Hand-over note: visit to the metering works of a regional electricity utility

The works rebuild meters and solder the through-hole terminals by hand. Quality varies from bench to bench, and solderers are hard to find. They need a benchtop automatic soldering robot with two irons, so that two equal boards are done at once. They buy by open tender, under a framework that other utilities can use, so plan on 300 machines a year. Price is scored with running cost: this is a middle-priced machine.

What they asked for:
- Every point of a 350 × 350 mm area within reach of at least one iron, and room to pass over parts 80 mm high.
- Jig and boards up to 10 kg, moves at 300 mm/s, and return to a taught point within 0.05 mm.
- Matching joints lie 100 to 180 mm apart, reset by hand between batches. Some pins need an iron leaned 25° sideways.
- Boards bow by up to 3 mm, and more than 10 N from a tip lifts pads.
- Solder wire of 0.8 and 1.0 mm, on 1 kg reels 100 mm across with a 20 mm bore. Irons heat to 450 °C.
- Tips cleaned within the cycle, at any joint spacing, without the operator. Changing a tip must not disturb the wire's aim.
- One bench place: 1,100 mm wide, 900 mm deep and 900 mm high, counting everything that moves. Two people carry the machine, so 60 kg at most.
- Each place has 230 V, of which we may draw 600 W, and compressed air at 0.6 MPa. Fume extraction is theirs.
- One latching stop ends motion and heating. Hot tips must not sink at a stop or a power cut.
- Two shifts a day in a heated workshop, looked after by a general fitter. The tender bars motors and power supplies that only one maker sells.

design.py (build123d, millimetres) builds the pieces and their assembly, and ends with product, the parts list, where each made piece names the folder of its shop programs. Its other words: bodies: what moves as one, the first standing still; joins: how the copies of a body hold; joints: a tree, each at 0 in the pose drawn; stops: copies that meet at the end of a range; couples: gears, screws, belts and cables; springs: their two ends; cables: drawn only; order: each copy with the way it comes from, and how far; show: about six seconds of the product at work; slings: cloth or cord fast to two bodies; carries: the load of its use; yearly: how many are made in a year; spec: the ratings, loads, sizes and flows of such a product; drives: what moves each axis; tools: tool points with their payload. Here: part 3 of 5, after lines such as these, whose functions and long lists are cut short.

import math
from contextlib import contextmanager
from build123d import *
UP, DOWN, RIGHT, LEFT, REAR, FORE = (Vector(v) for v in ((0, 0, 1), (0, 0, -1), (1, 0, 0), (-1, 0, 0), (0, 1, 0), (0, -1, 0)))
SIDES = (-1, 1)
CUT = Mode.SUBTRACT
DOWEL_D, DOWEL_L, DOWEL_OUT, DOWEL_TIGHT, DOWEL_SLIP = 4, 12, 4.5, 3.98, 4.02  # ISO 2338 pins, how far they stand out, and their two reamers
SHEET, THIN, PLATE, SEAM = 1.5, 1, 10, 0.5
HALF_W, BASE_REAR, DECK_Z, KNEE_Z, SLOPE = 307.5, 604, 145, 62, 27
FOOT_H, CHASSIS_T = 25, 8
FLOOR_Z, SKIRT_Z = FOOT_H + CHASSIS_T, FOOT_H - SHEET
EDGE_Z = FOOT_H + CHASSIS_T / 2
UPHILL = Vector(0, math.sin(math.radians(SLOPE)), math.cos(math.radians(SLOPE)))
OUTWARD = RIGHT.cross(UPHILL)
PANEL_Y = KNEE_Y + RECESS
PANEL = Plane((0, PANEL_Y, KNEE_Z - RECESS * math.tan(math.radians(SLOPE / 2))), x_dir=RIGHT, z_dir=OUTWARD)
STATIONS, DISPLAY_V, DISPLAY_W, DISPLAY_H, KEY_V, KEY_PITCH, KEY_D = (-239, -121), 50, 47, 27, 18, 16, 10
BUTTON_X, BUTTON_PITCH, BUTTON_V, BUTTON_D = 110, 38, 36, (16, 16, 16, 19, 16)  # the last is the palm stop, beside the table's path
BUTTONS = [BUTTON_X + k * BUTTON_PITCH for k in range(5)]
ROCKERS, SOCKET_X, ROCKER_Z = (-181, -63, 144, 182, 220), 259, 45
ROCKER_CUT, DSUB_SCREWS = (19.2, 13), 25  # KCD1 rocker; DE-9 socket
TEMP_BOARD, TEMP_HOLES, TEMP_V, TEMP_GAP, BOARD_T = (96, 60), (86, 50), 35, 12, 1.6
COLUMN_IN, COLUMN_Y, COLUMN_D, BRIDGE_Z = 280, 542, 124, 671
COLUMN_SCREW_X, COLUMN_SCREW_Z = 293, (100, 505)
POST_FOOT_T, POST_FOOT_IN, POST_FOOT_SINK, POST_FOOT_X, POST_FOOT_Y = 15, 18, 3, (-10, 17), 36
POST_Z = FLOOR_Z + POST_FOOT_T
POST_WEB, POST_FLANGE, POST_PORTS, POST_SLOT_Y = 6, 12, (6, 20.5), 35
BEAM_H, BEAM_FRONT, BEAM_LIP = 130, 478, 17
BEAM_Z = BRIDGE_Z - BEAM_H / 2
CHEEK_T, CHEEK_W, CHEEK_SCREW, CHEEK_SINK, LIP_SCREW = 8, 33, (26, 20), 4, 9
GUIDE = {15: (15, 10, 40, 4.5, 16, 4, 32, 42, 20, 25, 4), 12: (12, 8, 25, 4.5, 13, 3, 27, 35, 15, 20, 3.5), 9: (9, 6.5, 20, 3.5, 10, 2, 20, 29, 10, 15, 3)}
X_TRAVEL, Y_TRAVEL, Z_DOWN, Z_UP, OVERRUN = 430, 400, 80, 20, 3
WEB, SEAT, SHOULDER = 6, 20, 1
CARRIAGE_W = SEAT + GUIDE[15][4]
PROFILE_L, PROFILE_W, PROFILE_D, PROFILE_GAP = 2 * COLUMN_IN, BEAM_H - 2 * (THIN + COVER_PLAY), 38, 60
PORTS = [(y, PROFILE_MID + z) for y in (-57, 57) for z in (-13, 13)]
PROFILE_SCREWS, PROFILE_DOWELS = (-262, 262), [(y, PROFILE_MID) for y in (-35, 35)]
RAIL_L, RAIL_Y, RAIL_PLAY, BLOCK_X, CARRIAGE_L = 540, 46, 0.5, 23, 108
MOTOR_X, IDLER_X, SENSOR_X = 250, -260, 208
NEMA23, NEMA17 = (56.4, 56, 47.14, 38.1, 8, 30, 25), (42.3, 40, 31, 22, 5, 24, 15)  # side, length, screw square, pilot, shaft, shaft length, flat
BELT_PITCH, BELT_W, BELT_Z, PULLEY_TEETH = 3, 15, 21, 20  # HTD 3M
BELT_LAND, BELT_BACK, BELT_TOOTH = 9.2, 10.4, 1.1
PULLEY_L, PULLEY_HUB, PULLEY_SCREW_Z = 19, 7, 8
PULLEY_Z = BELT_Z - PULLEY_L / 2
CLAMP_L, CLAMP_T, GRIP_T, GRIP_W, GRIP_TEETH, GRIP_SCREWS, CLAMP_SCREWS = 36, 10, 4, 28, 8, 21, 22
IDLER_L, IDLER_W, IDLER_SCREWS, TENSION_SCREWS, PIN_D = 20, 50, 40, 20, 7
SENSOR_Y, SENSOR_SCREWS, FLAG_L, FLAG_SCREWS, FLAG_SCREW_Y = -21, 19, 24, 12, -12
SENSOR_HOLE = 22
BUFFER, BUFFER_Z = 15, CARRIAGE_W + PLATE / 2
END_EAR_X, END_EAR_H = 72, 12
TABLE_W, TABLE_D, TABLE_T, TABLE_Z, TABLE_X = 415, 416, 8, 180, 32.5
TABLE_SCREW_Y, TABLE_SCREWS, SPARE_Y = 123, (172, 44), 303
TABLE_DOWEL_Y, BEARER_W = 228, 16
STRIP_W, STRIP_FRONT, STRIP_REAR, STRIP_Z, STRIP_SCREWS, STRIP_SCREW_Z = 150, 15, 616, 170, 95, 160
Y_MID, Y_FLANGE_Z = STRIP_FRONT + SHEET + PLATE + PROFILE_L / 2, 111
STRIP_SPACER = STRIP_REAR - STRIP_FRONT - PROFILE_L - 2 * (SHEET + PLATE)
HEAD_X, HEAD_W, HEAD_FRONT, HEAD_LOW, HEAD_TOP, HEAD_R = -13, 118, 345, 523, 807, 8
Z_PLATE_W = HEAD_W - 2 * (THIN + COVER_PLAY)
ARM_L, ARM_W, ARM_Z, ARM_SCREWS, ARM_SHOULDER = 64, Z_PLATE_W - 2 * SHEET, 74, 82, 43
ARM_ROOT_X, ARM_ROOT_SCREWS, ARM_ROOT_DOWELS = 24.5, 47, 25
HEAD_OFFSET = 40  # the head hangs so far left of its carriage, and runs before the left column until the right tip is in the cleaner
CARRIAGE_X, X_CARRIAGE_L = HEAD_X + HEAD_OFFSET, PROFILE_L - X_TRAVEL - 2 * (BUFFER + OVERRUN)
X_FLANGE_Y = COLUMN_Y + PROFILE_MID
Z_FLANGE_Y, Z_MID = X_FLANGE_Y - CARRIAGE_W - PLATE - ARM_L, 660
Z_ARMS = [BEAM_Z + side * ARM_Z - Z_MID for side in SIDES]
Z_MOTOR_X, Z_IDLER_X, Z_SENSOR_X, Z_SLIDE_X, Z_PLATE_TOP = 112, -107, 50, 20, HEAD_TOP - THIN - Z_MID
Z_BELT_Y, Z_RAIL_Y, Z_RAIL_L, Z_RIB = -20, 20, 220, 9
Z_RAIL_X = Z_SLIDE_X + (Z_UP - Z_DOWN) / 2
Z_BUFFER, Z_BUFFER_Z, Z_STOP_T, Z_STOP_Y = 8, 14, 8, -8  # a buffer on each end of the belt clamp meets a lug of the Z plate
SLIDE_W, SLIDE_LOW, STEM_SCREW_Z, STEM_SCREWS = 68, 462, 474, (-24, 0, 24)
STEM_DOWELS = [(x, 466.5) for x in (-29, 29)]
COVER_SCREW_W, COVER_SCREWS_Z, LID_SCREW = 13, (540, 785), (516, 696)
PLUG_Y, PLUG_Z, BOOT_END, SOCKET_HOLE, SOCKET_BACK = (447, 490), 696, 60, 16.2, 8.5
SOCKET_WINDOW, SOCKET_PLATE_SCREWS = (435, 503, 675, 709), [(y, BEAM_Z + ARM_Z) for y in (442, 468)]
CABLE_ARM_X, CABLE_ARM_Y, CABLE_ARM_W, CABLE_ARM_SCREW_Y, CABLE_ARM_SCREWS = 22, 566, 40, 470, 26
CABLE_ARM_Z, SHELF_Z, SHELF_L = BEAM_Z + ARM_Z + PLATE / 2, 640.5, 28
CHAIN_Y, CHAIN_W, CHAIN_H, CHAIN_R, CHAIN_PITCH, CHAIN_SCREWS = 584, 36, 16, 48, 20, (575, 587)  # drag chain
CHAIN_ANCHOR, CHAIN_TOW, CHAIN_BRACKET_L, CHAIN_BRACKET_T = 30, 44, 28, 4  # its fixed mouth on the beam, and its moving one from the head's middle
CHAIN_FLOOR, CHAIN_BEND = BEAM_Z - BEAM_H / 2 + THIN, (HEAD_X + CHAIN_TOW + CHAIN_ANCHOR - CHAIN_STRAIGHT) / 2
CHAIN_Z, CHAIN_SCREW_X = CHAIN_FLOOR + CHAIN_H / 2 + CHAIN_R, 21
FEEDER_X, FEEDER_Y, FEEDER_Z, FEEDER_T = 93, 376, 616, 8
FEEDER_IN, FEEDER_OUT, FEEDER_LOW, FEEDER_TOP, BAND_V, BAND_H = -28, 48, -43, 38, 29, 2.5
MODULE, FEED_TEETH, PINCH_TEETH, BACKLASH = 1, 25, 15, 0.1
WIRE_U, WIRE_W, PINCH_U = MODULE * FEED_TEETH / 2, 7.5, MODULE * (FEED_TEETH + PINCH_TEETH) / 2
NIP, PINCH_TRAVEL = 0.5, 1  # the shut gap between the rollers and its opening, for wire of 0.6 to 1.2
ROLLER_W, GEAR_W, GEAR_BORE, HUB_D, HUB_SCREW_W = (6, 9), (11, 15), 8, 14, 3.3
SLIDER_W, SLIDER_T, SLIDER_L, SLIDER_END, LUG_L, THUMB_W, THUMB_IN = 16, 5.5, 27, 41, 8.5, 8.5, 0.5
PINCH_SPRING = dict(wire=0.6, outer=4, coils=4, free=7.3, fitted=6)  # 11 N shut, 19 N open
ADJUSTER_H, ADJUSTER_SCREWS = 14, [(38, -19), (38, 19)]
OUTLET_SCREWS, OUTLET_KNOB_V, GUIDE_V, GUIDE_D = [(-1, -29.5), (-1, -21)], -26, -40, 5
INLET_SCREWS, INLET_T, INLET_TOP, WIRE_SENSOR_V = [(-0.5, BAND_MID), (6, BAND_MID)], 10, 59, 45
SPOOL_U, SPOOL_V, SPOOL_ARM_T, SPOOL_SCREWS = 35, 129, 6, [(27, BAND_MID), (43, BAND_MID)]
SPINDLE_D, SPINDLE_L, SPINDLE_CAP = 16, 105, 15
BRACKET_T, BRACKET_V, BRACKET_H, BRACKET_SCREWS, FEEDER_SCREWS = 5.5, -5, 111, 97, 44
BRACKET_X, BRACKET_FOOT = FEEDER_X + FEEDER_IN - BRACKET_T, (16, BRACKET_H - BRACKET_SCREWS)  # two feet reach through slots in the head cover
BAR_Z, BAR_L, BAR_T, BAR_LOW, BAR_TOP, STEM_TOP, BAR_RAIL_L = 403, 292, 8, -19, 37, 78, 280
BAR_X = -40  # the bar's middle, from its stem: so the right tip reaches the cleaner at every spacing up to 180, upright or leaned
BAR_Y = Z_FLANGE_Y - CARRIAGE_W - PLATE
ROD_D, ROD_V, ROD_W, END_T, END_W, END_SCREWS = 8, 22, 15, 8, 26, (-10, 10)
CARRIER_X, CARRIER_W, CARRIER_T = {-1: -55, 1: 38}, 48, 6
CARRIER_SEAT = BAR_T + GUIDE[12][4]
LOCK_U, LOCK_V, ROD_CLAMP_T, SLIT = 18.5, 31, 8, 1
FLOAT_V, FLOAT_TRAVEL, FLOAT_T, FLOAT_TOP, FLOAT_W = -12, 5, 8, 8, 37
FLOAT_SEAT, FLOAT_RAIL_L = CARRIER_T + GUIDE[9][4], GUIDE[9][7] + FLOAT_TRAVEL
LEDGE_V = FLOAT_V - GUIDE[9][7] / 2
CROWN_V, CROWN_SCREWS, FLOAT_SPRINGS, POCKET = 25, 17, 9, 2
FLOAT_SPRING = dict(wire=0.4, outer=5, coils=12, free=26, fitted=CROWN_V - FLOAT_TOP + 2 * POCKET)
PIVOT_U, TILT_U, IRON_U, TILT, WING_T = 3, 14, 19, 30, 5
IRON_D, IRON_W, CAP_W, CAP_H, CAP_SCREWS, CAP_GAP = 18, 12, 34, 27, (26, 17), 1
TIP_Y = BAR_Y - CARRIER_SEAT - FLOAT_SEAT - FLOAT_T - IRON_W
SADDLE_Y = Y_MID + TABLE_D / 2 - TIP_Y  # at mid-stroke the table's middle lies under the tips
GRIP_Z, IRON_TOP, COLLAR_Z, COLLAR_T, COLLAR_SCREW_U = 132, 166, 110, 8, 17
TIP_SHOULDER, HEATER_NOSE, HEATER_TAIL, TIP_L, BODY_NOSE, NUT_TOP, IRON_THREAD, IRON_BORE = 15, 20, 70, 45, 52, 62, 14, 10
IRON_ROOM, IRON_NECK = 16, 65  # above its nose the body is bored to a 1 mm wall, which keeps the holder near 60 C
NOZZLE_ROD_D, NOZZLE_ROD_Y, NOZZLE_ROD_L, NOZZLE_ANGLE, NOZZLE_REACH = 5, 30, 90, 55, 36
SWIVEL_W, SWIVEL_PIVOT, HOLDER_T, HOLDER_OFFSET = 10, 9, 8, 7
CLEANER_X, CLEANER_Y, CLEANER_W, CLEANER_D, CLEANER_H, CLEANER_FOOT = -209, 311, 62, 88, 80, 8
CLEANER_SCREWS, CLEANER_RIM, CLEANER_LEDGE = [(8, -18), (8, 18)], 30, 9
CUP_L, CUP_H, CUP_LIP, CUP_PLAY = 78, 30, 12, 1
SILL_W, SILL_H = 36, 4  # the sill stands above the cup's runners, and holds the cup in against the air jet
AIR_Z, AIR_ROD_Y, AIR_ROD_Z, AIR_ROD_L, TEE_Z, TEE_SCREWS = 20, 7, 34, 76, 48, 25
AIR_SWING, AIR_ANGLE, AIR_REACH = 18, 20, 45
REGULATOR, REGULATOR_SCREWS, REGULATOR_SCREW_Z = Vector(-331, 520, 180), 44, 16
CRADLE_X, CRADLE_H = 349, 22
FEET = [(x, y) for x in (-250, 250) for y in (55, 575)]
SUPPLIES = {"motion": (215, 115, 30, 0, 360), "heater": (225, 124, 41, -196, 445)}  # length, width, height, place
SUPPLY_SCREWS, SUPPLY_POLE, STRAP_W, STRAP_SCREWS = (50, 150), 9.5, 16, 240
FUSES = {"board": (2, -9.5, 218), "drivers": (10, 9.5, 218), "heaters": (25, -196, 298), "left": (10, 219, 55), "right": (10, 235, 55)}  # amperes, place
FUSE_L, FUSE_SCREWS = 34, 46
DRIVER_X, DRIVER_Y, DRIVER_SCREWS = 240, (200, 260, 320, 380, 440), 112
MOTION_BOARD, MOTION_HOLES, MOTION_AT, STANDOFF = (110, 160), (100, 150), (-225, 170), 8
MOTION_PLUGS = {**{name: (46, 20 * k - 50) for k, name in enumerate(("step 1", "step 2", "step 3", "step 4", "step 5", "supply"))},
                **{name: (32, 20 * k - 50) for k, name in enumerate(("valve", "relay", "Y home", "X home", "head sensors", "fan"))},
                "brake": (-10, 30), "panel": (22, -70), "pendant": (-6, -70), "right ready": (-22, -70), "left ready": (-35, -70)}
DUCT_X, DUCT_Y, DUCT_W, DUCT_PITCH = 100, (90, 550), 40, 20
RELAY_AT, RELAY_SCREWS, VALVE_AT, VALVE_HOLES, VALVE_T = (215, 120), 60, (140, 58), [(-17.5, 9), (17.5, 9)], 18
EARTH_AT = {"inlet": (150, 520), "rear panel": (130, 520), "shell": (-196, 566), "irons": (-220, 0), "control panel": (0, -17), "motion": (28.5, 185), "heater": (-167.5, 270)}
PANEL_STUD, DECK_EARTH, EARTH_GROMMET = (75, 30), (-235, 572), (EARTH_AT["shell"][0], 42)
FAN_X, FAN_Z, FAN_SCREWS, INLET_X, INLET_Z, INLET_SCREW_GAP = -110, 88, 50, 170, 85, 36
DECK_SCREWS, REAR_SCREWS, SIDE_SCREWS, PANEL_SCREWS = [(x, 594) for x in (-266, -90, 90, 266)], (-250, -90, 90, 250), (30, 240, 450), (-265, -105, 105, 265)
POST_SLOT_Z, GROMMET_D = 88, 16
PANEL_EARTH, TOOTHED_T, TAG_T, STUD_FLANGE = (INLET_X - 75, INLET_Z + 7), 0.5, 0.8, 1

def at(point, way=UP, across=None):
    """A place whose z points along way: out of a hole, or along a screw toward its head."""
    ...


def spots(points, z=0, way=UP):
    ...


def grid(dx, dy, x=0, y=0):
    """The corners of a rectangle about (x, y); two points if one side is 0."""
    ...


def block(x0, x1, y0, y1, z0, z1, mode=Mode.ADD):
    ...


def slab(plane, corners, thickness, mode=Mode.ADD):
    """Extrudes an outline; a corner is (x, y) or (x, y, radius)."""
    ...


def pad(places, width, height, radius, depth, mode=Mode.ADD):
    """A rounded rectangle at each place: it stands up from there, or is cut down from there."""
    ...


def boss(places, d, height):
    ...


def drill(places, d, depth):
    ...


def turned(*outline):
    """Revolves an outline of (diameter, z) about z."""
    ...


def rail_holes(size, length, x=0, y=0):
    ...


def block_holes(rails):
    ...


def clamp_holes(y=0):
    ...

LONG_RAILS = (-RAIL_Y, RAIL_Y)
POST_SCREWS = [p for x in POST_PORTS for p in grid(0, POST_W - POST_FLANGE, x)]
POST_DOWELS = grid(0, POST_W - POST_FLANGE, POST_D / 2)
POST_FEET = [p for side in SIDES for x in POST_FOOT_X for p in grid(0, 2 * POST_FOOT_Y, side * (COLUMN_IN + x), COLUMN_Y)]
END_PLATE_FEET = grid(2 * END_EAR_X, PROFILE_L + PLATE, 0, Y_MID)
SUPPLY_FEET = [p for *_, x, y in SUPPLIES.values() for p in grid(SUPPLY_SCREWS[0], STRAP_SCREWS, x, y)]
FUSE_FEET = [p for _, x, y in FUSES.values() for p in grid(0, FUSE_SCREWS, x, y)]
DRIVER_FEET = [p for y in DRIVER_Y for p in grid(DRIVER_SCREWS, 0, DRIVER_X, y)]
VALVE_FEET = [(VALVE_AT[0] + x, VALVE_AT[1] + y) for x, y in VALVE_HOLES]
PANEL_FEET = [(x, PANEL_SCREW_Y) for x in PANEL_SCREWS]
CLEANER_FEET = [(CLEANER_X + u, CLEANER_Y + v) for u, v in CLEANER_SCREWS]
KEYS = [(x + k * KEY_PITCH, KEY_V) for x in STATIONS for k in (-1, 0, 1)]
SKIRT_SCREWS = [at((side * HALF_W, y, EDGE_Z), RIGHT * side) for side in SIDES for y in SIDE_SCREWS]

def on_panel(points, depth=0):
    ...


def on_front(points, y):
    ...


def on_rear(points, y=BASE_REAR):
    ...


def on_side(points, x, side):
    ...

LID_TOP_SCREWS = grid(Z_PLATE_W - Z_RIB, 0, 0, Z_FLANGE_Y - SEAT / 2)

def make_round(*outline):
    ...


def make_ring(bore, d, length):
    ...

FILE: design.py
def make_pendant_socket():  # DE-9
    with BuildPart() as socket:
        pad(spots([(0, 0)], -3), 31, 12.5, 1, 3)
        slab(Plane.XY.offset(-10), [(-7.2, -4, 2), (7.2, -4, 2), (8.6, 4, 2), (-8.6, 4, 2)], 16)
        drill(spots([(2.77 * (k - 2), 1.4) for k in range(5)] + [(2.77 * (k - 1.5), -1.4) for k in range(4)], 6), 1.1, 4)
        drill(spots(grid(DSUB_SCREWS, 0)), 3, 3)
    return socket.part


def make_head_socket():  # GX16; shell and insert in one, without the pins
    return make_round((0, -SOCKET_BACK), (16, -SOCKET_BACK), (16, -4), (19, -4), (19, -SHEET), (16, -SHEET), (16, 10.5), (13.2, 10.5), (13.2, 1), (0, 1))


def make_head_plug():  # GX16
    return make_round((0, 1), (13, 1), (13, 10.5), (16, 10.5), (16, 4.5), (18, 4.5), (18, 12.5), (15, 12.5), (15, 27), (0, 27))


def make_plug_boot():
    return make_round((0, 27), (20, 27), (20, 32), (15, 34), (9, BOOT_END), (0, BOOT_END))


def make_soldering_tip():  # a consumable, sold for the heater core
    with BuildPart() as tip:
        turned((0, 0), (1.2, 0), (7, 12), (7, TIP_SHOULDER + 2), (9.5, TIP_SHOULDER + 2), (9.5, TIP_L), (6.1, TIP_L), (6.1, HEATER_NOSE), (0, HEATER_NOSE))
    return tip.part


def make_strain_relief():  # 0.4 tight in the iron, which squeezes it onto the lead
    return make_round((5, -8), (IRON_ROOM + 0.4, -8), (IRON_ROOM + 0.4, 0), (12, 0), (12, 2), (8, 3), (7, 12), (5, 12))


def make_display():
    with BuildPart() as display:
        pad(spots([(0, 0)], 2.5), DISPLAY_W - 0.8, DISPLAY_H - 0.8, 0.5, TEMP_GAP + SHEET - 2.5)
        pad(spots(grid(DISPLAY_W - 17, 0)), 2.5, DISPLAY_H - 3, 0, 2.5)  # pin strip and foot
    return display.part


def make_key():
    with BuildPart() as key:
        pad(spots([(0, 0)]), 12, 12, 0.5, 4)
        boss(spots([(0, 0)]), 4, 8)
        boss(spots([(0, 0)], 7), KEY_D - 0.8, TEMP_GAP + SHEET - 5.5)
        fillet(key.edges().sort_by(Axis.Z)[-1], 0.8)
    return key.part


def make_regulator():
    with BuildPart() as regulator:
        pad(spots([(0, 0)], -36), 40, 40, 5, 36)
        turned((0, -112), (8, -112), (8, -102), (24, -98), (32, -88), (32, -36), (28, -36), (28, 11), (20, 11), (20, 14), (24, 14), (23, 48), (20, 50), (0, 50))
        boss([at((-20, 0, -18), LEFT)], 30, 12)  # gauge
        boss([at((0, side * 20, -18), REAR * side) for side in SIDES], 14, 12)  # push-in fittings
        with Locations((0, 0, 34)), PolarLocations(12.2, 12):
            Cylinder(1.2, 32, mode=CUT)
    return regulator.part


PENDANT_T, PENDANT_NECK, PENDANT_FOOT = 44, CRADLE_X - SHEET - HALF_W, 117


def make_pendant():
    """Its back lies on z = 0 and its shoulder, which rests in the cradle, on y = 0."""
    with BuildPart() as pendant:
        pad(spots([(0, 50.5)]), 118, 101, 12, PENDANT_T)
        fillet(pendant.edges().group_by(Axis.Z)[0], 9)
        fillet(pendant.edges().group_by(Axis.Z)[-1], 2.5)
        for y, width, thick in ((2, 82, PENDANT_NECK - 0.5), (-24, 82, PENDANT_NECK - 0.5), (-112, 80, 36), (-PENDANT_FOOT, 74, 32)):
            with BuildSketch(Plane.XZ.offset(-y)):
                with Locations((0, thick / 2)):
                    RectangleRounded(width, thick, 8)
        loft(ruled=True)
        pad(spots([(0, 56)], PENDANT_T), 100, 64, 2, 1, CUT)
        for j in range(5):
            pad(spots([(15 * i, -38 - 14 * j) for i in (-1.5, -0.5, 0.5, 1.5)], 30), 11, 9, 2, 9.8 - 0.5 * j)
    return pendant.part


def make_pendant_screen():
    with BuildPart() as screen:
        pad(spots([(0, 56)], PENDANT_T - 1), 100, 64, 2, 1.2)
    return screen.part


def make_pendant_plug():
    with BuildPart() as plug:
        slab(Plane.XY.offset(-7.5), [(-16, 0), (-16, -20, 3), (-6, -32), (-5, -42), (5, -42), (6, -32), (16, -20, 3), (16, 0)], 15)
    return plug.part


def make_earth_tag():
    with BuildPart() as tag:
        boss(spots([(0, 0)]), 8, TAG_T)
        block(-2.5, 2.5, 0, 16, 0, TAG_T)
        block(-2.5, 2.5, 8, 16, 0, 5)
        drill(spots([(0, 0)], TAG_T), 4.3, TAG_T)
    return tag.part


def make_coil(spring):
    return make_ring(spring["outer"] - 2 * spring["wire"], spring["outer"], spring["fitted"])


def make_float_spring():
    return make_coil(FLOAT_SPRING)


def make_pinch_spring():
    return make_coil(PINCH_SPRING)


# ---------------------------------------------------------------- Where each copy goes, in the order of assembly

PLACES, BODIES, JOINS, STEPS, COUPLES, JOINTS, DRIVES, SPRINGS, STOPS, TOOLS = {}, {"frame": []}, [], [[]], [], [], [], [], [], []


def point(place, x=0, y=0, z=0):
    return [round(v, 3) for v in (place * Pos(x, y, z)).position]


def heading(place, way=UP):
    return [round(v, 5) for v in (place * Pos(way)).position - place.position]


def copies(piece, places, body):
    places = places if isinstance(places, list) else [places]
    known = PLACES.setdefault(piece, [])
    names = [f"{piece}-{len(known) + k + 1}" for k in range(len(places))]
    known += places
    BODIES.setdefault(body, []).extend(names)
    return names, places


def fit(piece, places, body="frame", way=UP, travel=60, join=None, **how):
    """Puts copies of a piece in. They come from way, in their own frame; join is (the other copy, the kind of join)."""
    names, places = copies(piece, places, body)
    steps = {}
    for name, place in zip(names, places):
        steps.setdefault(tuple(heading(place, way)), []).append(name)
    STEPS[-1] += [{"put": put, **(how or {"from": list(direction), "travel": travel})} for direction, put in steps.items()]
    JOINS.extend([name, *join] for name in names if join)
    return names[0]


def fit_unit(place, *parts, way=UP, travel=60):
    """Puts in the parts of one bought unit together; a part is (piece, body) or (piece, body, its place in the unit)."""
    names = [copies(piece, place * (shift[0] if shift else Pos()), body)[0][0] for piece, body, *shift in parts]
    STEPS[-1].append({"put": names, "from": heading(place, way), "travel": travel})
    return names


def screws(size, places, body="frame", kind="Cap"):
    """Screws that ride on an axis go in with medium thread lock, except those that are loosened to make a setting."""
    return fit(f"{kind} screw {size}", places, body, travel=int(size.split("x")[1]) + 12)


def dowels(places, piece, body="frame"):
    """Presses pins into a copy; the places are the mouths of its holes."""
    fit("Dowel pin", [place * Pos(0, 0, DOWEL_OUT - DOWEL_L) for place in places], body, travel=20, join=(piece, "press"))


def within(frame, places):
    return [frame * place for place in places]


@contextmanager
def bench(name, way=UP, travel=150):
    """What is fitted inside is built aside, and then goes in as one."""
    STEPS.append([])
    yield
    steps = STEPS.pop()
    STEPS[-1] += [{"group": name, "steps": steps}, {"put": ["@" + name], "from": list(way), "travel": travel}]


def joint(name, kind, on, place, way=UP, moves=None, **more):
    JOINTS.append({"name": name, "type": kind, "on": on, "moves": moves or name, "at": point(place), "axis": heading(place, way), **more})


Y_AXIS = at((0, Y_MID, Y_FLANGE_Z), UP, FORE)
X_AXIS = at((0, X_FLANGE_Y, BEAM_Z), FORE, RIGHT)
Z_AXIS = at((HEAD_X, Z_FLANGE_Y, Z_MID), FORE, UP)
HEAD = Pos(HEAD_X, 0, 0)
BAR = at((HEAD_X, BAR_Y, BAR_Z), FORE)
HANDS = {-1: "left", 1: "right"}
FEEDERS = {side: at((HEAD_X + side * FEEDER_X, FEEDER_Y, FEEDER_Z), FORE) for side in SIDES}
IRONS = {side: Pos(point(BAR, CARRIER_X[side] + side * IRON_U, FLOAT_V - GRIP_Z, BAR_Y - TIP_Y)) for side in SIDES}
VALVE = Pos(*VALVE_AT, FLOOR_Z)
EARTHS = {name: at((*place, FLOOR_Z), UP, FORE if name == "control panel" else RIGHT) for name, place in EARTH_AT.items()}
SHELL_EARTH = Pos(*DECK_EARTH, DECK_Z)
STUDS = {"control panel": at(point(PANEL.location, *PANEL_STUD, -SHEET), -OUTWARD, -UPHILL),
         "rear panel": at((PANEL_EARTH[0], BASE_REAR - SHEET, PANEL_EARTH[1]), FORE, DOWN)}
SOCKETS = {kind: [at((HEAD_X + side * Z_PLATE_W / 2, y, PLUG_Z), RIGHT * side) for side in SIDES] for kind, y in zip(("Head", "Feeder"), PLUG_Y)}
LOOSE_PLUG = at((HALF_W + 14, 492, 310), RIGHT, FORE)
PENDANT = at((HALF_W, COLUMN_Y, COLUMN_SCREW_Z[1] + CRADLE_H / 2), RIGHT)


def fit_guide(name, size, length, place, blocks, fixed, moving):
    fit(f"{name} rail", place, fixed)
    screws({15: "M3x12", 12: "M3x10", 9: "M3x8"}[size], within(place, spots(rail_holes(size, length), GUIDE[size][1] - GUIDE[size][3])), fixed)
    return [fit(f"{name} guide block", place * Pos(x, 0, 0), body, RIGHT, length / 2 - x + GUIDE[size][7]) for x, body in zip(blocks, moving)]


def fit_belt_drive(name, axis, web, fixed, moving, motor_x, idler_x, sensor_x, carriage_x, travel, lead=-1, upright=False):
    """The upright axis has a brake on its motor, and its buffers on the belt clamp."""
    rotor, idler, kind = f"{name} pulley", f"{name} idler", "Brake motor" if upright else "Axis motor"
    motor, pin = axis * Pos(motor_x, 0, 0), axis * Pos(idler_x, 0, 0)
    with bench(f"{name} motor", heading(axis, DOWN), 70):
        stepper = fit_unit(motor, (kind, fixed), (f"{kind} rotor", rotor))
        pulley = fit("Drive pulley", motor, rotor)
        screws("M3x4", within(motor, [at((NEMA23[4] / 2 + 3.5, 0, PULLEY_SCREW_Z), RIGHT), at((0, NEMA23[4] / 2 + 4, PULLEY_SCREW_Z), REAR)]), rotor, "Set")
    screws("M4x12", within(motor, spots(grid(NEMA23[2], NEMA23[2]), -5, DOWN)), fixed)
    with bench(f"{name} tensioner", heading(axis, DOWN), 70):
        fit("Idler pin", pin, fixed, join=(fit("Idler block", pin, fixed), "press"))
    screws("M4x16", within(pin, spots(grid(0, IDLER_SCREWS), WEB)), fixed, "Button")
    with bench(f"{name} idler", heading(axis), 50):
        wheel = fit("Idler pulley", pin, idler)
        for z, way in ((PULLEY_Z, DOWN), (PULLEY_Z + PULLEY_L - 4, UP)):
            JOINS.append([fit_unit(pin * Pos(0, 0, z), ("Idler bearing outer ring", idler), ("Idler bearing inner ring", fixed), way=way)[0], wheel, "press"])
            if way == DOWN:
                fit("Bearing spacer", pin * Pos(0, 0, z + 4), fixed)
    fit("Washer M3", pin * Pos(0, 0, PULLEY_Z + PULLEY_L), fixed)
    screws("M3x6", pin * Pos(0, 0, PULLEY_Z + PULLEY_L + 0.5), fixed, "Button")
    sensor = axis * Pos(sensor_x, SENSOR_Y, WEB)
    fit("Home sensor", sensor, fixed)
    fit("Cable bush", sensor * Pos(lead * (SENSOR_HOLE - 2), 0, -WEB), fixed, DOWN, 30, (web, "snap"))
    screws("M3x8", within(sensor, spots(grid(SENSOR_SCREWS, 0), 3)), fixed)
    clamp = axis * at((carriage_x, BELT_BACK, BELT_Z), REAR, LEFT)
    with bench(f"{name} belt", heading(axis), 50):
        band = fit(f"{name} belt", axis * Pos((motor_x + idler_x) / 2, 0, BELT_Z), fixed)
        grip = fit("Belt grip", clamp * Pos(0, 0, BELT_LAND - BELT_BACK), moving, path=[heading(clamp, DOWN * 3), heading(clamp, REAR * 40)])
        fit("Belt clamp", clamp, moving)
        screws("M3x12", within(clamp, spots(grid(0, GRIP_SCREWS), CLAMP_T - 3.5)), moving)
        if upright:
            fit("Z buffer", [clamp * at((side * CLAMP_L / 2, Z_BUFFER_Z - BELT_Z, CLAMP_T / 2), RIGHT * side) for side in SIDES], moving, travel=15)
    joint(name, "slide", fixed, axis * Pos(carriage_x, 0, CARRIAGE_W), RIGHT, moving, range=travel)
    joint(rotor, "hinge", fixed, motor)
    joint(idler, "hinge", fixed, pin)
    COUPLES.append({"follows": rotor, "drive": name, "ratio": -360 / (PULLEY_TEETH * BELT_PITCH), "between": [pulley, grip], "belt": band})
    COUPLES.append({"follows": idler, "drive": rotor, "between": [wheel, pulley], "belt": band})
    DRIVES.append({"joint": name, "by": stepper, "rated": 60, "peak": 120, "speed": 300, "brake": upright})


def fit_carriage(piece, place, body, y=0):
    carriage = fit(piece, place, body)
    flag = place * Pos(0, y + FLAG_SCREW_Y, 0)
    fit("Home flag", flag, body, DOWN)
    screws("M3x6", within(flag, spots(grid(FLAG_SCREWS, 0), -SHEET, DOWN)), body, "Button")
    return carriage


def screw_carriage(place, body, rails, y=0):
    screws("M3x10", within(place, spots(block_holes(rails), PLATE - 3.5)), body)
    screws("M4x12", within(place, spots(clamp_holes(y), PLATE - 4.5)), body)


def fit_long_axis(name, axis, moving, x, travel):
    profile = fit("Axis profile", axis)
    dowels(within(axis, [p for side in SIDES for p in on_side(PROFILE_DOWELS, side * PROFILE_L / 2, side)]), profile)
    for y in LONG_RAILS:
        fit_guide("Long", 15, RAIL_L, axis * Pos(0, y, SEAT), (x - BLOCK_X, x + BLOCK_X), "frame", [moving] * 2)
    fit_belt_drive(name, axis, profile, "frame", moving, MOTOR_X, IDLER_X, SENSOR_X, x, [-travel / 2 - x, travel / 2 - x])

def tension(axis, x, body="frame"):
    """Two screws draw the idler back, to 65 N in each run of the belt, so that no run goes slack under the rated 60 N anywhere in the stroke."""
    screws("M4x25", within(axis, on_side(grid(TENSION_SCREWS, 0, 0, -PLATE / 2), x, -1)), body)


def fit_earth(place):
    """A ring terminal on a toothed washer, on bare metal. Gives the place of the screw or nut."""
    fit("Toothed washer", place, travel=20)
    fit("Earth terminal", place * Pos(0, 0, TOOTHED_T), travel=20)
    return place * Pos(0, 0, TOOTHED_T + TAG_T)


def fit_earth_stud(name, piece):
    fit("Earth stud", STUDS[name], travel=20, join=(piece, "weld"))
    fit("Nut M4", fit_earth(STUDS[name] * Pos(0, 0, STUD_FLANGE)), travel=20)


def fit_electrics(chassis):
    for name, (*_, x, y) in SUPPLIES.items():
        with bench(f"{name} supply"):
            fit(f"{name.capitalize()} supply", Pos(x, y, FLOOR_Z + SHEET))
            fit("Supply strap", spots(grid(SUPPLY_SCREWS[0], 0, x, y), FLOOR_Z), way=DOWN)
            screws("M4x6", spots(grid(*SUPPLY_SCREWS, x, y), FLOOR_Z, DOWN), kind="Button")
    screws("M4x8", spots(SUPPLY_FEET, FLOOR_Z + SHEET), kind="Button")
    for amperes, x, y in FUSES.values():
        fit(f"Fuse {amperes} A", Pos(x, y, FLOOR_Z))
    screws("M3x8", spots(FUSE_FEET, FLOOR_Z + 2))
    for y in DRIVER_Y:
        fit_unit(Pos(DRIVER_X, y, FLOOR_Z), ("Stepper driver", "frame"), ("Driver terminal plug", "frame", Pos(0, 0, 64)))
    screws("M4x12", spots(DRIVER_FEET, FLOOR_Z + 4))
    fit("Stop relay", Pos(*RELAY_AT, FLOOR_Z))
    screws("M4x8", spots(grid(0, RELAY_SCREWS, *RELAY_AT), FLOOR_Z + 2), kind="Button")
    fit("Air valve", VALVE)
    screws("M3x25", spots(VALVE_FEET, FLOOR_Z + VALVE_T))
    fit("Board standoff", spots(grid(*MOTION_HOLES, *MOTION_AT), FLOOR_Z))
    fit("Motion board", Pos(*MOTION_AT, FLOOR_Z + STANDOFF))
    screws("M3x6", spots(grid(*MOTION_HOLES, *MOTION_AT), FLOOR_Z + STANDOFF + BOARD_T), kind="Button")
    fit("Wire duct", spots([(side * DUCT_X, DUCT_Y[0]) for side in SIDES], FLOOR_Z), join=(chassis, "glue"))
    for place in EARTHS.values():
        screws("M4x8", fit_earth(place), kind="Button")


def fit_control_panel():
    with bench("control panel", FORE):
        panel = fit("Control panel", Pos())
        posts = [p for x in STATIONS for p in grid(*TEMP_HOLES, x, TEMP_V)]
        fit("Weld standoff", on_panel(posts, SHEET + TEMP_GAP), way=DOWN, join=(panel, "weld"))  # stud-welded, so that nothing shows in front
        fit_earth_stud("control panel", panel)
        fit("Clinch nut M4", spots(PANEL_FEET, SKIRT_Z, DOWN), travel=20, join=(panel, "press"))
        for x, hand in zip(STATIONS, HANDS.values()):
            with bench(f"{hand} temperature controller", -OUTWARD, 40):
                board = fit("Temperature board", on_panel([(x, TEMP_V)], SHEET + TEMP_GAP + BOARD_T))
                fit("Temperature display", on_panel([(x, DISPLAY_V)], SHEET + TEMP_GAP), join=(board, "solder"))
                fit("Key switch", on_panel([key for key in KEYS if abs(key[0] - x) <= KEY_PITCH], SHEET + TEMP_GAP), join=(board, "solder"))
        screws("M3x6", [p * Rot(180, 0, 0) for p in on_panel(posts, SHEET + TEMP_GAP + BOARD_T)], kind="Button")
        for place, name, d in zip(on_panel([(x, BUTTON_V) for x in BUTTONS]), ["Push"] * 3 + ["Start", "Stop"], BUTTON_D):
            fit_unit(place, (f"{name} button body", "frame"), (f"{name} button", "frame", Pos(0, 0, -3)))
            fit(f"Button nut M{d}", place * Pos(0, 0, -SHEET - 3), way=DOWN, travel=45)
        for place in on_front([(x, ROCKER_Z) for x in ROCKERS], PANEL_Y):
            JOINS.append([fit_unit(place, ("Rocker switch case", "frame"), ("Rocker", "frame"))[0], panel, "snap"])
        fit("Pendant socket", on_front([(SOCKET_X, ROCKER_Z)], PANEL_Y + SHEET), way=DOWN)
        fit("Jack screw", on_front(grid(DSUB_SCREWS, 0, SOCKET_X, ROCKER_Z), PANEL_Y))
    screws("M4x12", spots(PANEL_FEET, FLOOR_Z))


def fit_rear_panel():
    with bench("rear panel", REAR):
        panel = fit("Rear panel", Pos())
        fit("Clinch nut M4", spots(DECK_SCREWS, DECK_Z - 2 * SHEET, DOWN), join=(panel, "press"))
        fit_earth_stud("rear panel", panel)
        fit("Tube grommet", on_rear([EARTH_GROMMET]), join=(panel, "snap"))
        fit("Fan", on_rear([(FAN_X, FAN_Z)], BASE_REAR - SHEET - 25), way=DOWN)
        screws("M4x8", on_rear(grid(FAN_SCREWS, FAN_SCREWS, FAN_X, FAN_Z)), kind="Button")
        fit("Mains inlet", on_rear([(INLET_X, INLET_Z)]))
        ears = grid(INLET_SCREW_GAP, 0, INLET_X, INLET_Z)
        screws("M3x8", on_rear(ears, BASE_REAR + 3))
        fit("Nut M3", on_front(ears, BASE_REAR - SHEET))
    screws("M4x8", on_rear([(x, EDGE_Z) for x in REAR_SCREWS]), kind="Button")


def fit_base():
    chassis = fit("Chassis", Pos(0, 0, FOOT_H))
    fit("Rubber foot", spots(FEET, FOOT_H, DOWN))
    fit_electrics(chassis)
    with bench("Y axis"):
        fit_long_axis("Y", Y_AXIS, "table", Y_MID - SADDLE_Y, Y_TRAVEL)
        for side in SIDES:
            end = Y_AXIS * at((side * PROFILE_L / 2, 0, 0), RIGHT * side, REAR * side)
            with bench(f"{'front' if side > 0 else 'rear'} end plate", heading(end)):
                dowels(within(end, on_front([(0, PLATE / 2)], FLOOR_Z - Y_FLANGE_Z)), fit("End plate", end))
                fit("Long axis buffer", end * at((0, BUFFER_Z, 0), DOWN))
            screws("M5x20", within(end, spots(PORTS, PLATE - 5.5)))
        tension(Y_AXIS, -PROFILE_L / 2 - POST_WEB)
    screws("M5x20", spots(END_PLATE_FEET, FLOOR_Z + END_EAR_H))
    fit_control_panel()


def fit_bridge():
    carriage = X_AXIS * Pos(CARRIAGE_X, 0, CARRIAGE_W)
    with bench("bridge", travel=200):
        fit_long_axis("X", X_AXIS, "head", CARRIAGE_X, X_TRAVEL)
        for side in SIDES:
            with bench(f"{HANDS[side]} post", RIGHT * side):
                post = at((side * COLUMN_IN, COLUMN_Y, POST_Z), UP, RIGHT * side)
                foot = fit("Post foot", post * Pos(0, 0, -POST_FOOT_T))
                dowels(within(post, spots(POST_DOWELS) + spots([(POST_FOOT_X[0], 0)], -POST_FOOT_T, DOWN)), foot)
                fit("Column post", post)
                screws("M5x20", within(post, spots(POST_SCREWS, 5.5 - POST_FOOT_T, DOWN)))
                fit("Long axis buffer", at((side * COLUMN_IN, X_FLANGE_Y - BUFFER_Z, BEAM_Z), LEFT * side))
                cheek = at((side * (COLUMN_IN - CHEEK_T / 2), BEAM_FRONT + THIN, BEAM_Z), LEFT * side)
                fit("Beam cheek", cheek)
                screws("M4x12", within(cheek, spots(grid(0, 2 * CHEEK_SCREW[1], CHEEK_SCREW[0]), CHEEK_T / 2 - CHEEK_SINK)))
            screws("M5x20", within(X_AXIS, on_side(PORTS, side * (COLUMN_IN + POST_WEB), side)))
        tension(X_AXIS, -COLUMN_IN - POST_WEB)
    for x, y in POST_FEET:  # each is brought in from its side of the post's web
        fit("Cap screw M6x20", Pos(x, y, POST_Z - POST_FOOT_SINK), path=[[0, 0, 80], [math.copysign(30, x * (abs(x) - COLUMN_IN)), 0, 0], [0, 0, 120]])
    with bench("X carriage", FORE):
        fit_carriage("X carriage", carriage, "head")
        for side, name in zip(SIDES, ("lower", "upper")):
            with bench(f"{name} head arm", FORE, 60):
                arm = Pos(HEAD_X, Z_FLANGE_Y, BEAM_Z + side * ARM_Z)
                dowels(within(arm, on_front([(0, 0)], 0) + on_rear(grid(ARM_ROOT_DOWELS, 0, ARM_ROOT_X), ARM_L)), fit("Head arm", arm, "head"), "head")
        screws("M5x20", within(carriage, spots(grid(ARM_ROOT_SCREWS, 2 * ARM_Z, ARM_ROOT_X - HEAD_OFFSET), 0, DOWN)), "head")
    screw_carriage(carriage, "head", LONG_RAILS)
    fit("Beam cover", Pos(0, BEAM_FRONT, BEAM_Z), way=FORE, travel=100)
    with bench("rear beam cover", REAR, 130):
        fit("Rear beam cover", Pos(0, BASE_REAR, BEAM_Z))
        fit_unit(Pos(), ("Drag chain", "frame"), ("Chain bracket", "frame", Pos(CHAIN_ANCHOR, CHAIN_Y, CHAIN_FLOOR)),
                 ("Chain bracket", "head", Pos(HEAD_X + CHAIN_TOW, CHAIN_Y, SHELF_Z - CHAIN_BRACKET_T)), way=FORE, travel=110)
        screws("M3x6", spots([(CHAIN_ANCHOR + CHAIN_SCREW_X, y) for y in CHAIN_SCREWS], CHAIN_FLOOR - THIN, DOWN), kind="Button")
    for side in SIDES:
        screws("M3x6", spots(grid(PROFILE_L - CHEEK_T, 0, 0, BEAM_FRONT + LIP_SCREW) + [(x, COLUMN_Y) for x in PROFILE_SCREWS], BEAM_Z + side * BEAM_H / 2, UP * side), kind="Button")
    arm = Pos(HEAD_X, CABLE_ARM_SCREW_Y, CABLE_ARM_Z)
    fit("Cable arm", arm, "head")
    screws("M4x8", within(arm, spots(grid(CABLE_ARM_SCREWS, 0, CABLE_ARM_X), SHEET)), "head", "Button")
    screws("M3x6", spots([(HEAD_X + CHAIN_TOW + CHAIN_SCREW_X, y) for y in CHAIN_SCREWS], SHELF_Z + SHEET), "head", "Button")


def fit_covers():
    ears = grid(REGULATOR_SCREWS, 0, REGULATOR.Y, REGULATOR.Z + REGULATOR_SCREW_Z)
    with bench("left column cover", LEFT):
        cover = fit("Left column cover", at((-HALF_W, COLUMN_Y, 0), UP, LEFT))
        fit("Clinch nut M4", on_side(ears, THIN - HALF_W, 1), join=(cover, "press"))
        fit("Grommet", on_side([(COLUMN_Y + POST_SLOT_Y, POST_SLOT_Z)], -HALF_W, -1), join=(cover, "snap"))
    fit("Column cover", Pos(HALF_W, COLUMN_Y, 0), way=RIGHT)
    for end in SIDES:
        y = COLUMN_Y + end * COLUMN_D / 2
        fit("Cradle half", at((COLUMN_SCREW_X, y + end * SHEET, COLUMN_SCREW_Z[1]), DOWN * end), way=FORE, travel=90)
        screws("M4x8", [at((side * COLUMN_SCREW_X, y + end * SHEET * (side > 0 and z == COLUMN_SCREW_Z[1]), z), REAR * end) for side in SIDES for z in COLUMN_SCREW_Z], kind="Button")
    with bench("shell", FORE, 700):  # no wire or tube passes through it: with the cleaner and its earth lead unscrewed from outside, it slides off forward
        shell = fit("Shell", Pos())
        fit("Clinch nut M4", spots(CLEANER_FEET + [DECK_EARTH], DECK_Z - SHEET, DOWN), join=(shell, "press"))
    screws("M4x8", SKIRT_SCREWS + spots(DECK_SCREWS, DECK_Z), kind="Button")
    screws("M4x8", fit_earth(SHELL_EARTH), kind="Button")
    fit("Regulator bracket", Pos(REGULATOR), way=LEFT)
    screws("M4x8", on_side(ears, -HALF_W - SHEET, -1), kind="Button")
    fit_unit(Pos(REGULATOR), ("Filter regulator", "frame"), ("Regulator lock ring", "frame", Pos(0, 0, 11)), way=DOWN)
    fit("Regulator nut", Pos(REGULATOR + UP * SHEET))


def fit_table():
    saddle = Y_AXIS * Pos(Y_MID - SADDLE_Y, 0, CARRIAGE_W)
    with bench("saddle"):
        dowels(spots(grid(TABLE_SCREWS[0], 0, 0, TABLE_DOWEL_Y), TABLE_Z - TABLE_T), fit_carriage("Saddle", saddle, "table"), "table")
    screw_carriage(saddle, "table", LONG_RAILS)
    lips = grid(STRIP_SCREWS, 0, 0, STRIP_SCREW_Z)
    fit("Strip spacer", on_rear(lips, STRIP_REAR - SHEET - STRIP_SPACER))
    fit("Cover strip", Pos(0, (STRIP_FRONT + STRIP_REAR) / 2, STRIP_Z))
    screws("M4x8", on_front(lips, STRIP_FRONT), kind="Button")
    screws("M4x25", on_rear(lips, STRIP_REAR))
    fit("Table", Pos(0, 0, TABLE_Z), "table")
    screws("M5x12", spots(grid(*TABLE_SCREWS, 0, TABLE_SCREW_Y), TABLE_Z - 5.5), "table")


def fit_head():
    drive, slide = Z_AXIS * Pos(0, Z_BELT_Y, 0), Z_AXIS * Pos(Z_SLIDE_X, 0, CARRIAGE_W)
    with bench("Z axis", FORE):
        plate = fit("Z plate", Z_AXIS, "head")
        fit_guide("Z", 15, Z_RAIL_L, Z_AXIS * Pos(Z_RAIL_X, Z_RAIL_Y, SEAT), [Z_SLIDE_X + side * BLOCK_X - Z_RAIL_X for side in SIDES], "head", ["slide"] * 2)
        fit_belt_drive("Z", drive, plate, "head", "slide", Z_MOTOR_X, Z_IDLER_X, Z_SENSOR_X, Z_SLIDE_X, [-Z_DOWN, Z_UP], 1, upright=True)
    screws("M5x16", within(Z_AXIS, spots([p for x in Z_ARMS for p in grid(0, ARM_SCREWS, x)], WEB)), "head")
    tension(drive, Z_ARMS[0] - PLATE / 2, "head")
    with bench("Z slide", FORE):
        dowels(within(HEAD, on_front(STEM_DOWELS, BAR_Y)), fit_carriage("Z slide", slide, "slide", Z_BELT_Y), "slide")
    screw_carriage(slide, "slide", [Z_RAIL_Y], Z_BELT_Y)
    for side in SIDES:
        with bench(f"{HANDS[side]} socket plate", RIGHT * side, 60):
            plate = fit("Socket plate", at((HEAD_X + side * (ARM_W + SHEET) / 2, 0, 0), RIGHT), "head")
            fit("Clinch nut M4", on_side([LID_SCREW], HEAD_X + side * ARM_W / 2, -side), "head", travel=20, join=(plate, "press"))
        screws("M4x8", on_side(SOCKET_PLATE_SCREWS, HEAD_X + side * Z_PLATE_W / 2, side), "head", "Button")
    for kind, sockets in SOCKETS.items():  # they come soldered to their cables, and go in while the head is open
        for socket in sockets:
            fit(f"{kind} socket", socket, "head", path=[heading(socket, DOWN * 20), [0, 0, 15], [0, 150, 0]])
            fit("Socket nut", socket, "head")


def fit_head_covers():
    for kind, sockets in SOCKETS.items():
        for socket in sockets:
            fit_unit(socket, (f"{kind} plug", "head"), (f"{kind} plug boot", "head"))
    fit("Head cover", HEAD, "head", FORE, 220)
    fit("Head lid", HEAD, "head", travel=150)
    screws("M3x6", within(HEAD, spots(LID_TOP_SCREWS, HEAD_TOP)), "head", "Button")
    for side in SIDES:
        screws("M4x8", on_side([(Z_FLANGE_Y - COVER_SCREW_W, z) for z in COVER_SCREWS_Z] + [LID_SCREW], HEAD_X + side * HEAD_W / 2, side), "head", "Button")


def fit_feeder(side):
    frame, hand = FEEDERS[side], HANDS[side]
    turn, flip = Rot(0, 0, 90 - 90 * side), Rot(0, 90 - 90 * side, 0)
    feed, pinch, slides = f"{hand} feed", f"{hand} pinch wheel", f"{hand} pinch slider"

    def on(points, w, way=UP):
        return [frame * at((side * u, v, w), way) for u, v in points]

    axle = frame * turn * Pos(PINCH_U, 0, 0)
    bracket = at((HEAD_X + side * BRACKET_X, FEEDER_Y, FEEDER_Z + BRACKET_V), RIGHT * side)
    with bench(f"{hand} feeder", RIGHT * side):
        fit(f"{hand.capitalize()} feeder plate", frame, "head")
        fit("Feeder bracket", bracket, "head", DOWN)
        screws("M3x8", within(bracket, spots(grid(0, FEEDER_SCREWS, FEEDER_T / 2), 3, DOWN)), "head")
        stepper = fit_unit(frame * turn * Pos(0, 0, -FEEDER_T), ("Feeder motor", "head", Rot(0, 0, 180)), ("Feeder motor rotor", feed), way=DOWN)
        screws("M3x8", on(grid(NEMA17[2], NEMA17[2]), -3.5), "head")
        with bench(f"{hand} feed wheel", FORE, 40):
            wheel = fit("Feed gear", frame * turn, feed, join=(fit("Feed roller", frame * turn, feed), "press"))
        screws("M3x4", frame * turn * at((NEMA17[4] / 2 + 3.5, 0, HUB_SCREW_W), RIGHT), feed, "Set")
        with bench(f"{hand} pinch wheel", RIGHT * side, 60):
            bush = fit("Pinch bush", axle * Pos(0, 0, ROLLER_W[0] + 0.5), pinch)
            fit("Pinch roller", axle, pinch, DOWN, join=(bush, "press"))
            idler = fit("Pinch gear", axle, pinch, join=(bush, "press"))
            slider = fit("Pinch slider", frame * turn, slides, DOWN)
            fit("Shoulder screw", axle * Pos(0, 0, SLIDER_T), slides)  # with thread lock
            seat, = on([(SLIDER_END - THUMB_IN - PINCH_SPRING["fitted"], 0)], THUMB_W, RIGHT * side)
            SPRINGS.append({"copy": fit("Pinch spring", seat, "head", travel=20), "from": ["head", point(seat, z=PINCH_SPRING["fitted"])], "to": [slides, point(seat)]})
        adjuster = fit("Adjuster block", frame * turn, "head")
        screws("M4x16", on(ADJUSTER_SCREWS, ADJUSTER_H - 4.5), "head")
        screws("M4x16", on([(SLIDER_END - THUMB_IN + 16, 0)], THUMB_W, RIGHT * side), "head", "Thumb")
        fit("Outlet block", frame * Pos(0, 0, WIRE_W) * flip, "head", UP * side)
        screws("M3x20", on(OUTLET_SCREWS, 2 * WIRE_W), "head")
        fit("Outlet guide", on([(WIRE_U, GUIDE_V)], WIRE_W, REAR), "head", DOWN)
        screws("M3x6", on([(WIRE_U, OUTLET_KNOB_V)], WIRE_W + GUIDE_D / 2 + 5.97), "head", "Thumb")
        with bench(f"{hand} inlet", FORE):
            inlet = fit("Inlet block", frame * Pos(0, 0, WIRE_W) * flip, "head")
            fit("Inlet guide", on([(WIRE_U, BAND_V)], WIRE_W, REAR), "head", DOWN, join=(inlet, "press"))
            fit("Wire sensor", on([(-5, WIRE_SENSOR_V)], WIRE_W, LEFT * side), "head")
        screws("M3x20", on(INLET_SCREWS, -FEEDER_T, DOWN), "head")
        fit("Spool arm", on([(SPOOL_U, 0)], -FEEDER_T - SPOOL_ARM_T), "head", DOWN)
        screws("M3x12", on(SPOOL_SCREWS, -FEEDER_T - SPOOL_ARM_T, DOWN), "head")
        spool = [(SPOOL_U, SPOOL_V)]
        fit("Spool spindle", on(spool, -FEEDER_T), "head")
        screws("M5x12", on(spool, -FEEDER_T - SPOOL_ARM_T, DOWN), "head")
        fit("Spindle cap", on(spool, SPINDLE_L - FEEDER_T), "head")
        screws("M5x16", on(spool, SPINDLE_L - FEEDER_T + SPINDLE_CAP - 7), "head")
    screws("M4x16", within(bracket, spots(grid(0, BRACKET_SCREWS, Z_FLANGE_Y - COVER_SCREW_W - FEEDER_Y), BRACKET_T)), "head", "Button")
    joint(feed, "hinge", "head", frame, DOWN * side)
    joint(slides, "slide", "head", frame * turn * Pos(SLIDER_END - LUG_L / 2, 0, SLIDER_T), RIGHT, range=[0, PINCH_TRAVEL])
    joint(pinch, "hinge", slides, axle, DOWN * side)
    STOPS.extend({"joint": slides, "at": value, "between": [slider, adjuster]} for value in (0, PINCH_TRAVEL))
    COUPLES.append({"follows": pinch, "drive": feed, "ratio": -FEED_TEETH / PINCH_TEETH, "between": [idler, wheel]})
    DRIVES.append({"joint": feed, "by": stepper, "rated": 0.2, "peak": 0.42, "speed": 230, "brake": False})


def fit_knuckle(name, rod, place, side, rise, reach, body, way, lock_nut=False):
    """The swivel on a rod, with its nozzle holder and nozzle. Gives the nozzle's place."""
    along, across = Vector(0, -1, 0).rotate(Axis.X, -rise), UP.rotate(Axis.X, -rise)
    pivot = Vector(side * (SWIVEL_W + HOLDER_T) / 2, -SWIVEL_PIVOT, 0)
    nozzle = place * at(pivot + across * HOLDER_OFFSET - along * reach, along)
    fit("Swivel", place * Rot(0, 90 - 90 * side, 0), body, way * side, join=(rod, "clamp"))
    with bench(f"{name} nozzle", heading(place, RIGHT * side), 20):
        fit("Nozzle holder", place * at(pivot, LEFT, along), body)
        fit("Nozzle", nozzle, body, travel=80)
        screws("M3x4", place * at(pivot + across * (HOLDER_OFFSET + 6), across), body, "Set")
    screws("M3x25" if lock_nut else "M3x20", place * at(pivot + RIGHT * (side * HOLDER_T / 2), RIGHT * side), body, "Thumb")
    if lock_nut:
        fit("Thumb nut", place * at((-side * SWIVEL_W / 2, -SWIVEL_PIVOT, 0), LEFT * side), body, travel=15)
    return nozzle


def fit_iron(side, rod, end):
    hand = HANDS[side]
    rides, floats, tilts = f"{hand} carrier", f"{hand} float", f"{hand} iron"
    carrier = BAR * Pos(CARRIER_X[side], 0, CARRIER_SEAT)
    plate, iron = carrier * Pos(0, FLOAT_V, FLOAT_SEAT), IRONS[side]
    grip, pivot = plate * Pos(side * IRON_U, 0, FLOAT_T + IRON_W), plate * Pos(-side * PIVOT_U, 0, FLOAT_T + WING_T)
    base = fit("Iron carrier", carrier, rides)
    screws("M3x6", within(carrier, spots(grid(*GUIDE[12][8:10]), CARRIER_T - 3)), rides)
    screws("M4x16", within(carrier, spots(grid(2 * LOCK_U, 0, 0, LOCK_V), CARRIER_T - 2)), rides)
    runner, = fit_guide("Float", 9, FLOAT_RAIL_L, carrier * at((0, LEDGE_V + FLOAT_RAIL_L / 2, CARRIER_T), UP, REAR), [-FLOAT_TRAVEL / 2], rides, [floats])
    seat = fit("Float plate", plate, floats)
    screws("M3x6", within(plate, spots(grid(*GUIDE[9][9:7:-1]), FLOAT_T - 4.5)), floats)
    for place in within(carrier, on_rear(grid(FLOAT_SPRINGS, 0, 0, FLOAT_SEAT + FLOAT_T / 2), FLOAT_TOP - POCKET)):
        SPRINGS.append({"copy": fit("Float spring", place, rides), "from": [rides, point(place, z=FLOAT_SPRING["fitted"])], "to": [floats, point(place)]})
    crown = fit("Spring block", carrier, rides, REAR, 30)
    screws("M3x20", within(carrier, spots(grid(CROWN_SCREWS, 0, 0, LOCK_V), FLOAT_SEAT + FLOAT_T - 3.5)), rides)
    bracket = fit("Iron bracket", grip * Rot(0, 0, 90 - 90 * side), tilts)
    screws("M4x12", pivot, floats)
    lock = screws("M4x12", pivot * Pos(side * (PIVOT_U - TILT_U), 0, 0), floats)
    with bench(f"{hand} iron", FORE):
        barrel = fit("Iron body", iron, tilts)
        fit("Strain relief", iron * Pos(0, 0, IRON_TOP), tilts, join=(barrel, "press"))
        collar = iron * Pos(0, 0, COLLAR_Z + COLLAR_T / 2)
        fit("Nozzle collar", collar * Rot(0, 90 - 90 * side, 0), tilts, UP * side, 90, (barrel, "clamp"))
        screws("M3x12", within(collar, on_front([(side * COLLAR_SCREW_U, 0)], -6.5)), tilts)
        fit("Heater", iron, tilts, DOWN)
        tip = fit("Soldering tip", iron, tilts, DOWN)
        fit("Tip nut", iron, tilts, DOWN, 80)
        stalk = fit("Nozzle rod", iron * Pos(0, -NOZZLE_ROD_Y, COLLAR_Z + 17 - NOZZLE_ROD_L), tilts, DOWN)
        screws("M3x4", within(collar, on_front([(0, 0)], -NOZZLE_ROD_Y - NOZZLE_ROD_D / 2 - 4)), tilts, "Set")
        swing, rise = math.asin((SWIVEL_W + HOLDER_T) / 2 / NOZZLE_ROD_Y), math.radians(NOZZLE_ANGLE)
        ahead = NOZZLE_ROD_Y * math.cos(swing) + SWIVEL_PIVOT
        knuckle = iron * Pos(0, -NOZZLE_ROD_Y, ahead * math.tan(rise) - HOLDER_OFFSET / math.cos(rise)) * Rot(0, 0, side * math.degrees(swing))
        nozzle = fit_knuckle(f"{hand} wire", stalk, knuckle, side, NOZZLE_ANGLE, NOZZLE_REACH, tilts, DOWN)
    fit("Iron cap", grip, tilts, travel=12)
    screws("M3x16", within(grip, spots(grid(*CAP_SCREWS), IRON_W - 3.5)), tilts)
    JOINS.append([bracket, barrel, "clamp"])
    outward, inward = BAR_X + side * (BAR_L - CARRIER_W) / 2 - CARRIER_X[side], CARRIER_X[-side] + side * CARRIER_W - CARRIER_X[side]
    joint(f"{hand} spacing", "slide", "slide", carrier, RIGHT, rides, range=sorted((outward, inward)), holds_by=[f"Rod clamp-{2 + side}", rod])
    joint(floats, "slide", rides, plate, REAR, range=[0, FLOAT_TRAVEL])
    joint(f"{hand} tilt", "hinge", floats, pivot, UP, tilts, range=[-TILT, TILT], holds_by=[bracket, seat])
    STOPS.extend({"joint": name, "at": value, "between": pair} for name, value, pair in (
        (f"{hand} spacing", outward, [base, end]), (f"{hand} spacing", inward, ["Iron carrier-1", "Iron carrier-2"]),
        (floats, 0, [runner, base]), (floats, FLOAT_TRAVEL, [runner, crown]), (f"{hand} tilt", -TILT, [bracket, lock]), (f"{hand} tilt", TILT, [bracket, lock])))
    TOOLS.append({"on": tip, "at": point(iron), "payload_kg": 0})
    return nozzle


def fit_crossbar():
    fit("Crossbar", BAR, "slide")
    screws("M5x12", within(BAR, spots([(x, STEM_SCREW_Z - BAR_Z) for x in STEM_SCREWS], BAR_T - 5)), "slide")
    fit_guide("Crossbar", 12, BAR_RAIL_L, BAR * Pos(BAR_X, 0, BAR_T), [x - BAR_X for x in CARRIER_X.values()], "slide", [f"{hand} carrier" for hand in HANDS.values()])
    rod, ends = fit("Lock rod", BAR * at((BAR_X - BAR_L / 2 - END_T, ROD_V, ROD_W), RIGHT), "slide", REAR), {}
    for side in SIDES:
        for u in SIDES:
            fit("Rod clamp", BAR * at((CARRIER_X[side] + side * u * LOCK_U, ROD_V, ROD_W), LEFT, UP), f"{HANDS[side]} carrier", DOWN * side, 200)
        end = BAR * Pos(BAR_X + side * (BAR_L + END_T) / 2, 0, 0)
        ends[side] = fit("Bar end", end, "slide", RIGHT * side)
        screws("M4x16", within(end, on_side([(v, BAR_T / 2) for v in END_SCREWS], side * END_T / 2, side)), "slide", "Button")
        screws("M3x4", end * Pos(0, ROD_V, ROD_W + ROD_D / 2 + 4), "slide", "Set")
    return {side: fit_iron(side, rod, ends[side]) for side in SIDES}


def fit_cleaner():
    box, front = Pos(CLEANER_X, CLEANER_Y, DECK_Z + CLEANER_FOOT), -CLEANER_D / 2
    fit("Cleaner foot", box)
    with bench("cleaner"):
        tray = fit("Cleaner tray", box)
        fit("Clinch nut M3", within(box, on_rear(grid(TEE_SCREWS, 0, 0, TEE_Z), front + SHEET)), travel=20, join=(tray, "press"))
        hood = fit("Cleaner hood", box, travel=100, join=(tray, "weld"))  # TIG along the seams
        fit("Tube grommet", within(box, on_rear([(0, AIR_Z)], -front)), join=(tray, "snap"))
        fit("Bulkhead union", within(box, on_front([(0, AIR_Z)], front)))
        fit("Union nut", within(box, on_rear([(0, AIR_Z)], front + SHEET)), travel=30)
        bracket = box * at((0, front, TEE_Z), FORE)
        fit("Rod bracket", bracket)
        screws("M3x16", within(bracket, spots(grid(TEE_SCREWS, 0), 2 * AIR_ROD_Y - 3)))
        foot = box * Pos(0, front - AIR_ROD_Y, AIR_ROD_Z)
        rod = fit("Cleaner rod", foot)
        screws("M3x4", bracket * Pos(0, -8, AIR_ROD_Y + NOZZLE_ROD_D / 2 + 4), kind="Set")
    screws("M4x16", within(box, spots(CLEANER_SCREWS, SHEET)), kind="Button")
    nozzle = fit_knuckle("air", rod, foot * Pos(0, 0, AIR_ROD_L - 17) * Rot(0, 0, -AIR_SWING), -1, AIR_ANGLE, AIR_REACH, "frame", UP, lock_nut=True)
    fit("Dross cup", box * Pos(0, -front - SHEET - CUP_PLAY - CUP_L / 2, CLEANER_RIM + SHEET), path=[[0, 0, SILL_H + CUP_PLAY / 2], [0, CLEANER_D, 0]], join=(hood, "rests"))
    return nozzle


fit_base()
fit_bridge()
fit_rear_panel()
fit_table()
fit_covers()
fit_head()
fit_feeder(-1)
fit_feeder(1)
fit_head_covers()
WIRE_NOZZLES = fit_crossbar()
AIR_NOZZLE = fit_cleaner()
fit_unit(PENDANT, ("Teach pendant", "frame"), ("Pendant screen", "frame"), ("Pendant plug", "frame", Pos(0, -PENDANT_FOOT, 11)), way=REAR, travel=320)
JOINS += [["Teach pendant-1", f"Cradle half-{k}", "rests"] for k in (1, 2)]
fit("Lead plug", LOOSE_PLUG)
fit("Ferrite sleeve", LOOSE_PLUG * at((0, -47, 0), FORE), way=REAR)


# ---------------------------------------------------------------- Cables and tubes

CABLES, TUBE, GREY_SHEATH, RED_SHEATH, EARTH_SHEATH = [], "#c3c8d0 plastic", "grey plastic", "red plastic", "#7fae2a plastic"


def lay(d, *route, finish="black rubber"):
    """A cable in straight runs between corners, bent at 3.2 diameters. A body's name in the route holds for the corners after it."""
    body, corners = "frame", []
    for item in route:
        if isinstance(item, str):
            body = item
        else:
            corners.append((body, Vector(*item)))
    ways = [(b[1] - a[1]).normalized() for a, b in zip(corners, corners[1:])]
    through = [(*corners[0], ways[0])]
    for (body, corner), before, after in zip(corners[1:-1], ways, ways[1:]):
        setback = 3.2 * d * math.tan(math.radians(before.get_angle(after) / 2))
        through += [(body, corner - before * setback, before), (body, corner + after * setback, after)] if setback > 0.5 else [(body, corner, after)]
    hang(d, *through, (*corners[-1], ways[-1]), finish=finish)

def hang(d, *through, finish="black rubber"):
    """A cable that curves freely through (body, point, direction); without a direction it follows its neighbours."""
    points = [Vector(*t[1]) for t in through]
    ways = [Vector(*t[2]) if len(t) > 2 else (points[k + 1] - points[k]).normalized() + (points[k] - points[k - 1]).normalized() for k, t in enumerate(through)]
    CABLES.append({"d": d, "finish": finish, "through": [[t[0], [round(v, 2) for v in p], [round(v, 4) for v in w.normalized()]] for t, p, w in zip(through, points, ways)]})


def pair(*route):
    """Two single wires side by side: out and back."""
    for side, finish in zip(SIDES, (RED_SHEATH, "black plastic")):
        lay(1.5, *[Vector(*corner) + Vector(0.8, 0.8, 0) * side for corner in route], finish=finish)


def duct(side, y0, y1, z, lane=0, z1=None):
    return (side * DUCT_X + lane, y0, z), (side * DUCT_X + lane, y1, z1 or z)


def supply(name, pole, y):
    """From a supply's terminal forward to y."""
    length, _, _, x, middle = SUPPLIES[name]
    return (x + SUPPLY_POLE * pole, middle - length / 2 + 2, LOW), (x + SUPPLY_POLE * pole, y, LOW)


def fuse(name, end, reach):
    """Straight out of a fuse holder's rear (1) or front (-1) terminal."""
    _, x, y = FUSES[name]
    return [(x, y + end * (FUSE_L / 2 + v), LOW) for v in (0, reach)]


def plug(name, z):
    """Down from z into a plug of the motion board."""
    x, y = (a + b for a, b in zip(MOTION_AT, MOTION_PLUGS[name]))
    return (x, y, z), (x, y, FLOOR_Z + STANDOFF + BOARD_T)


def row(name):
    return MOTION_AT[1] + MOTION_PLUGS[name][1]
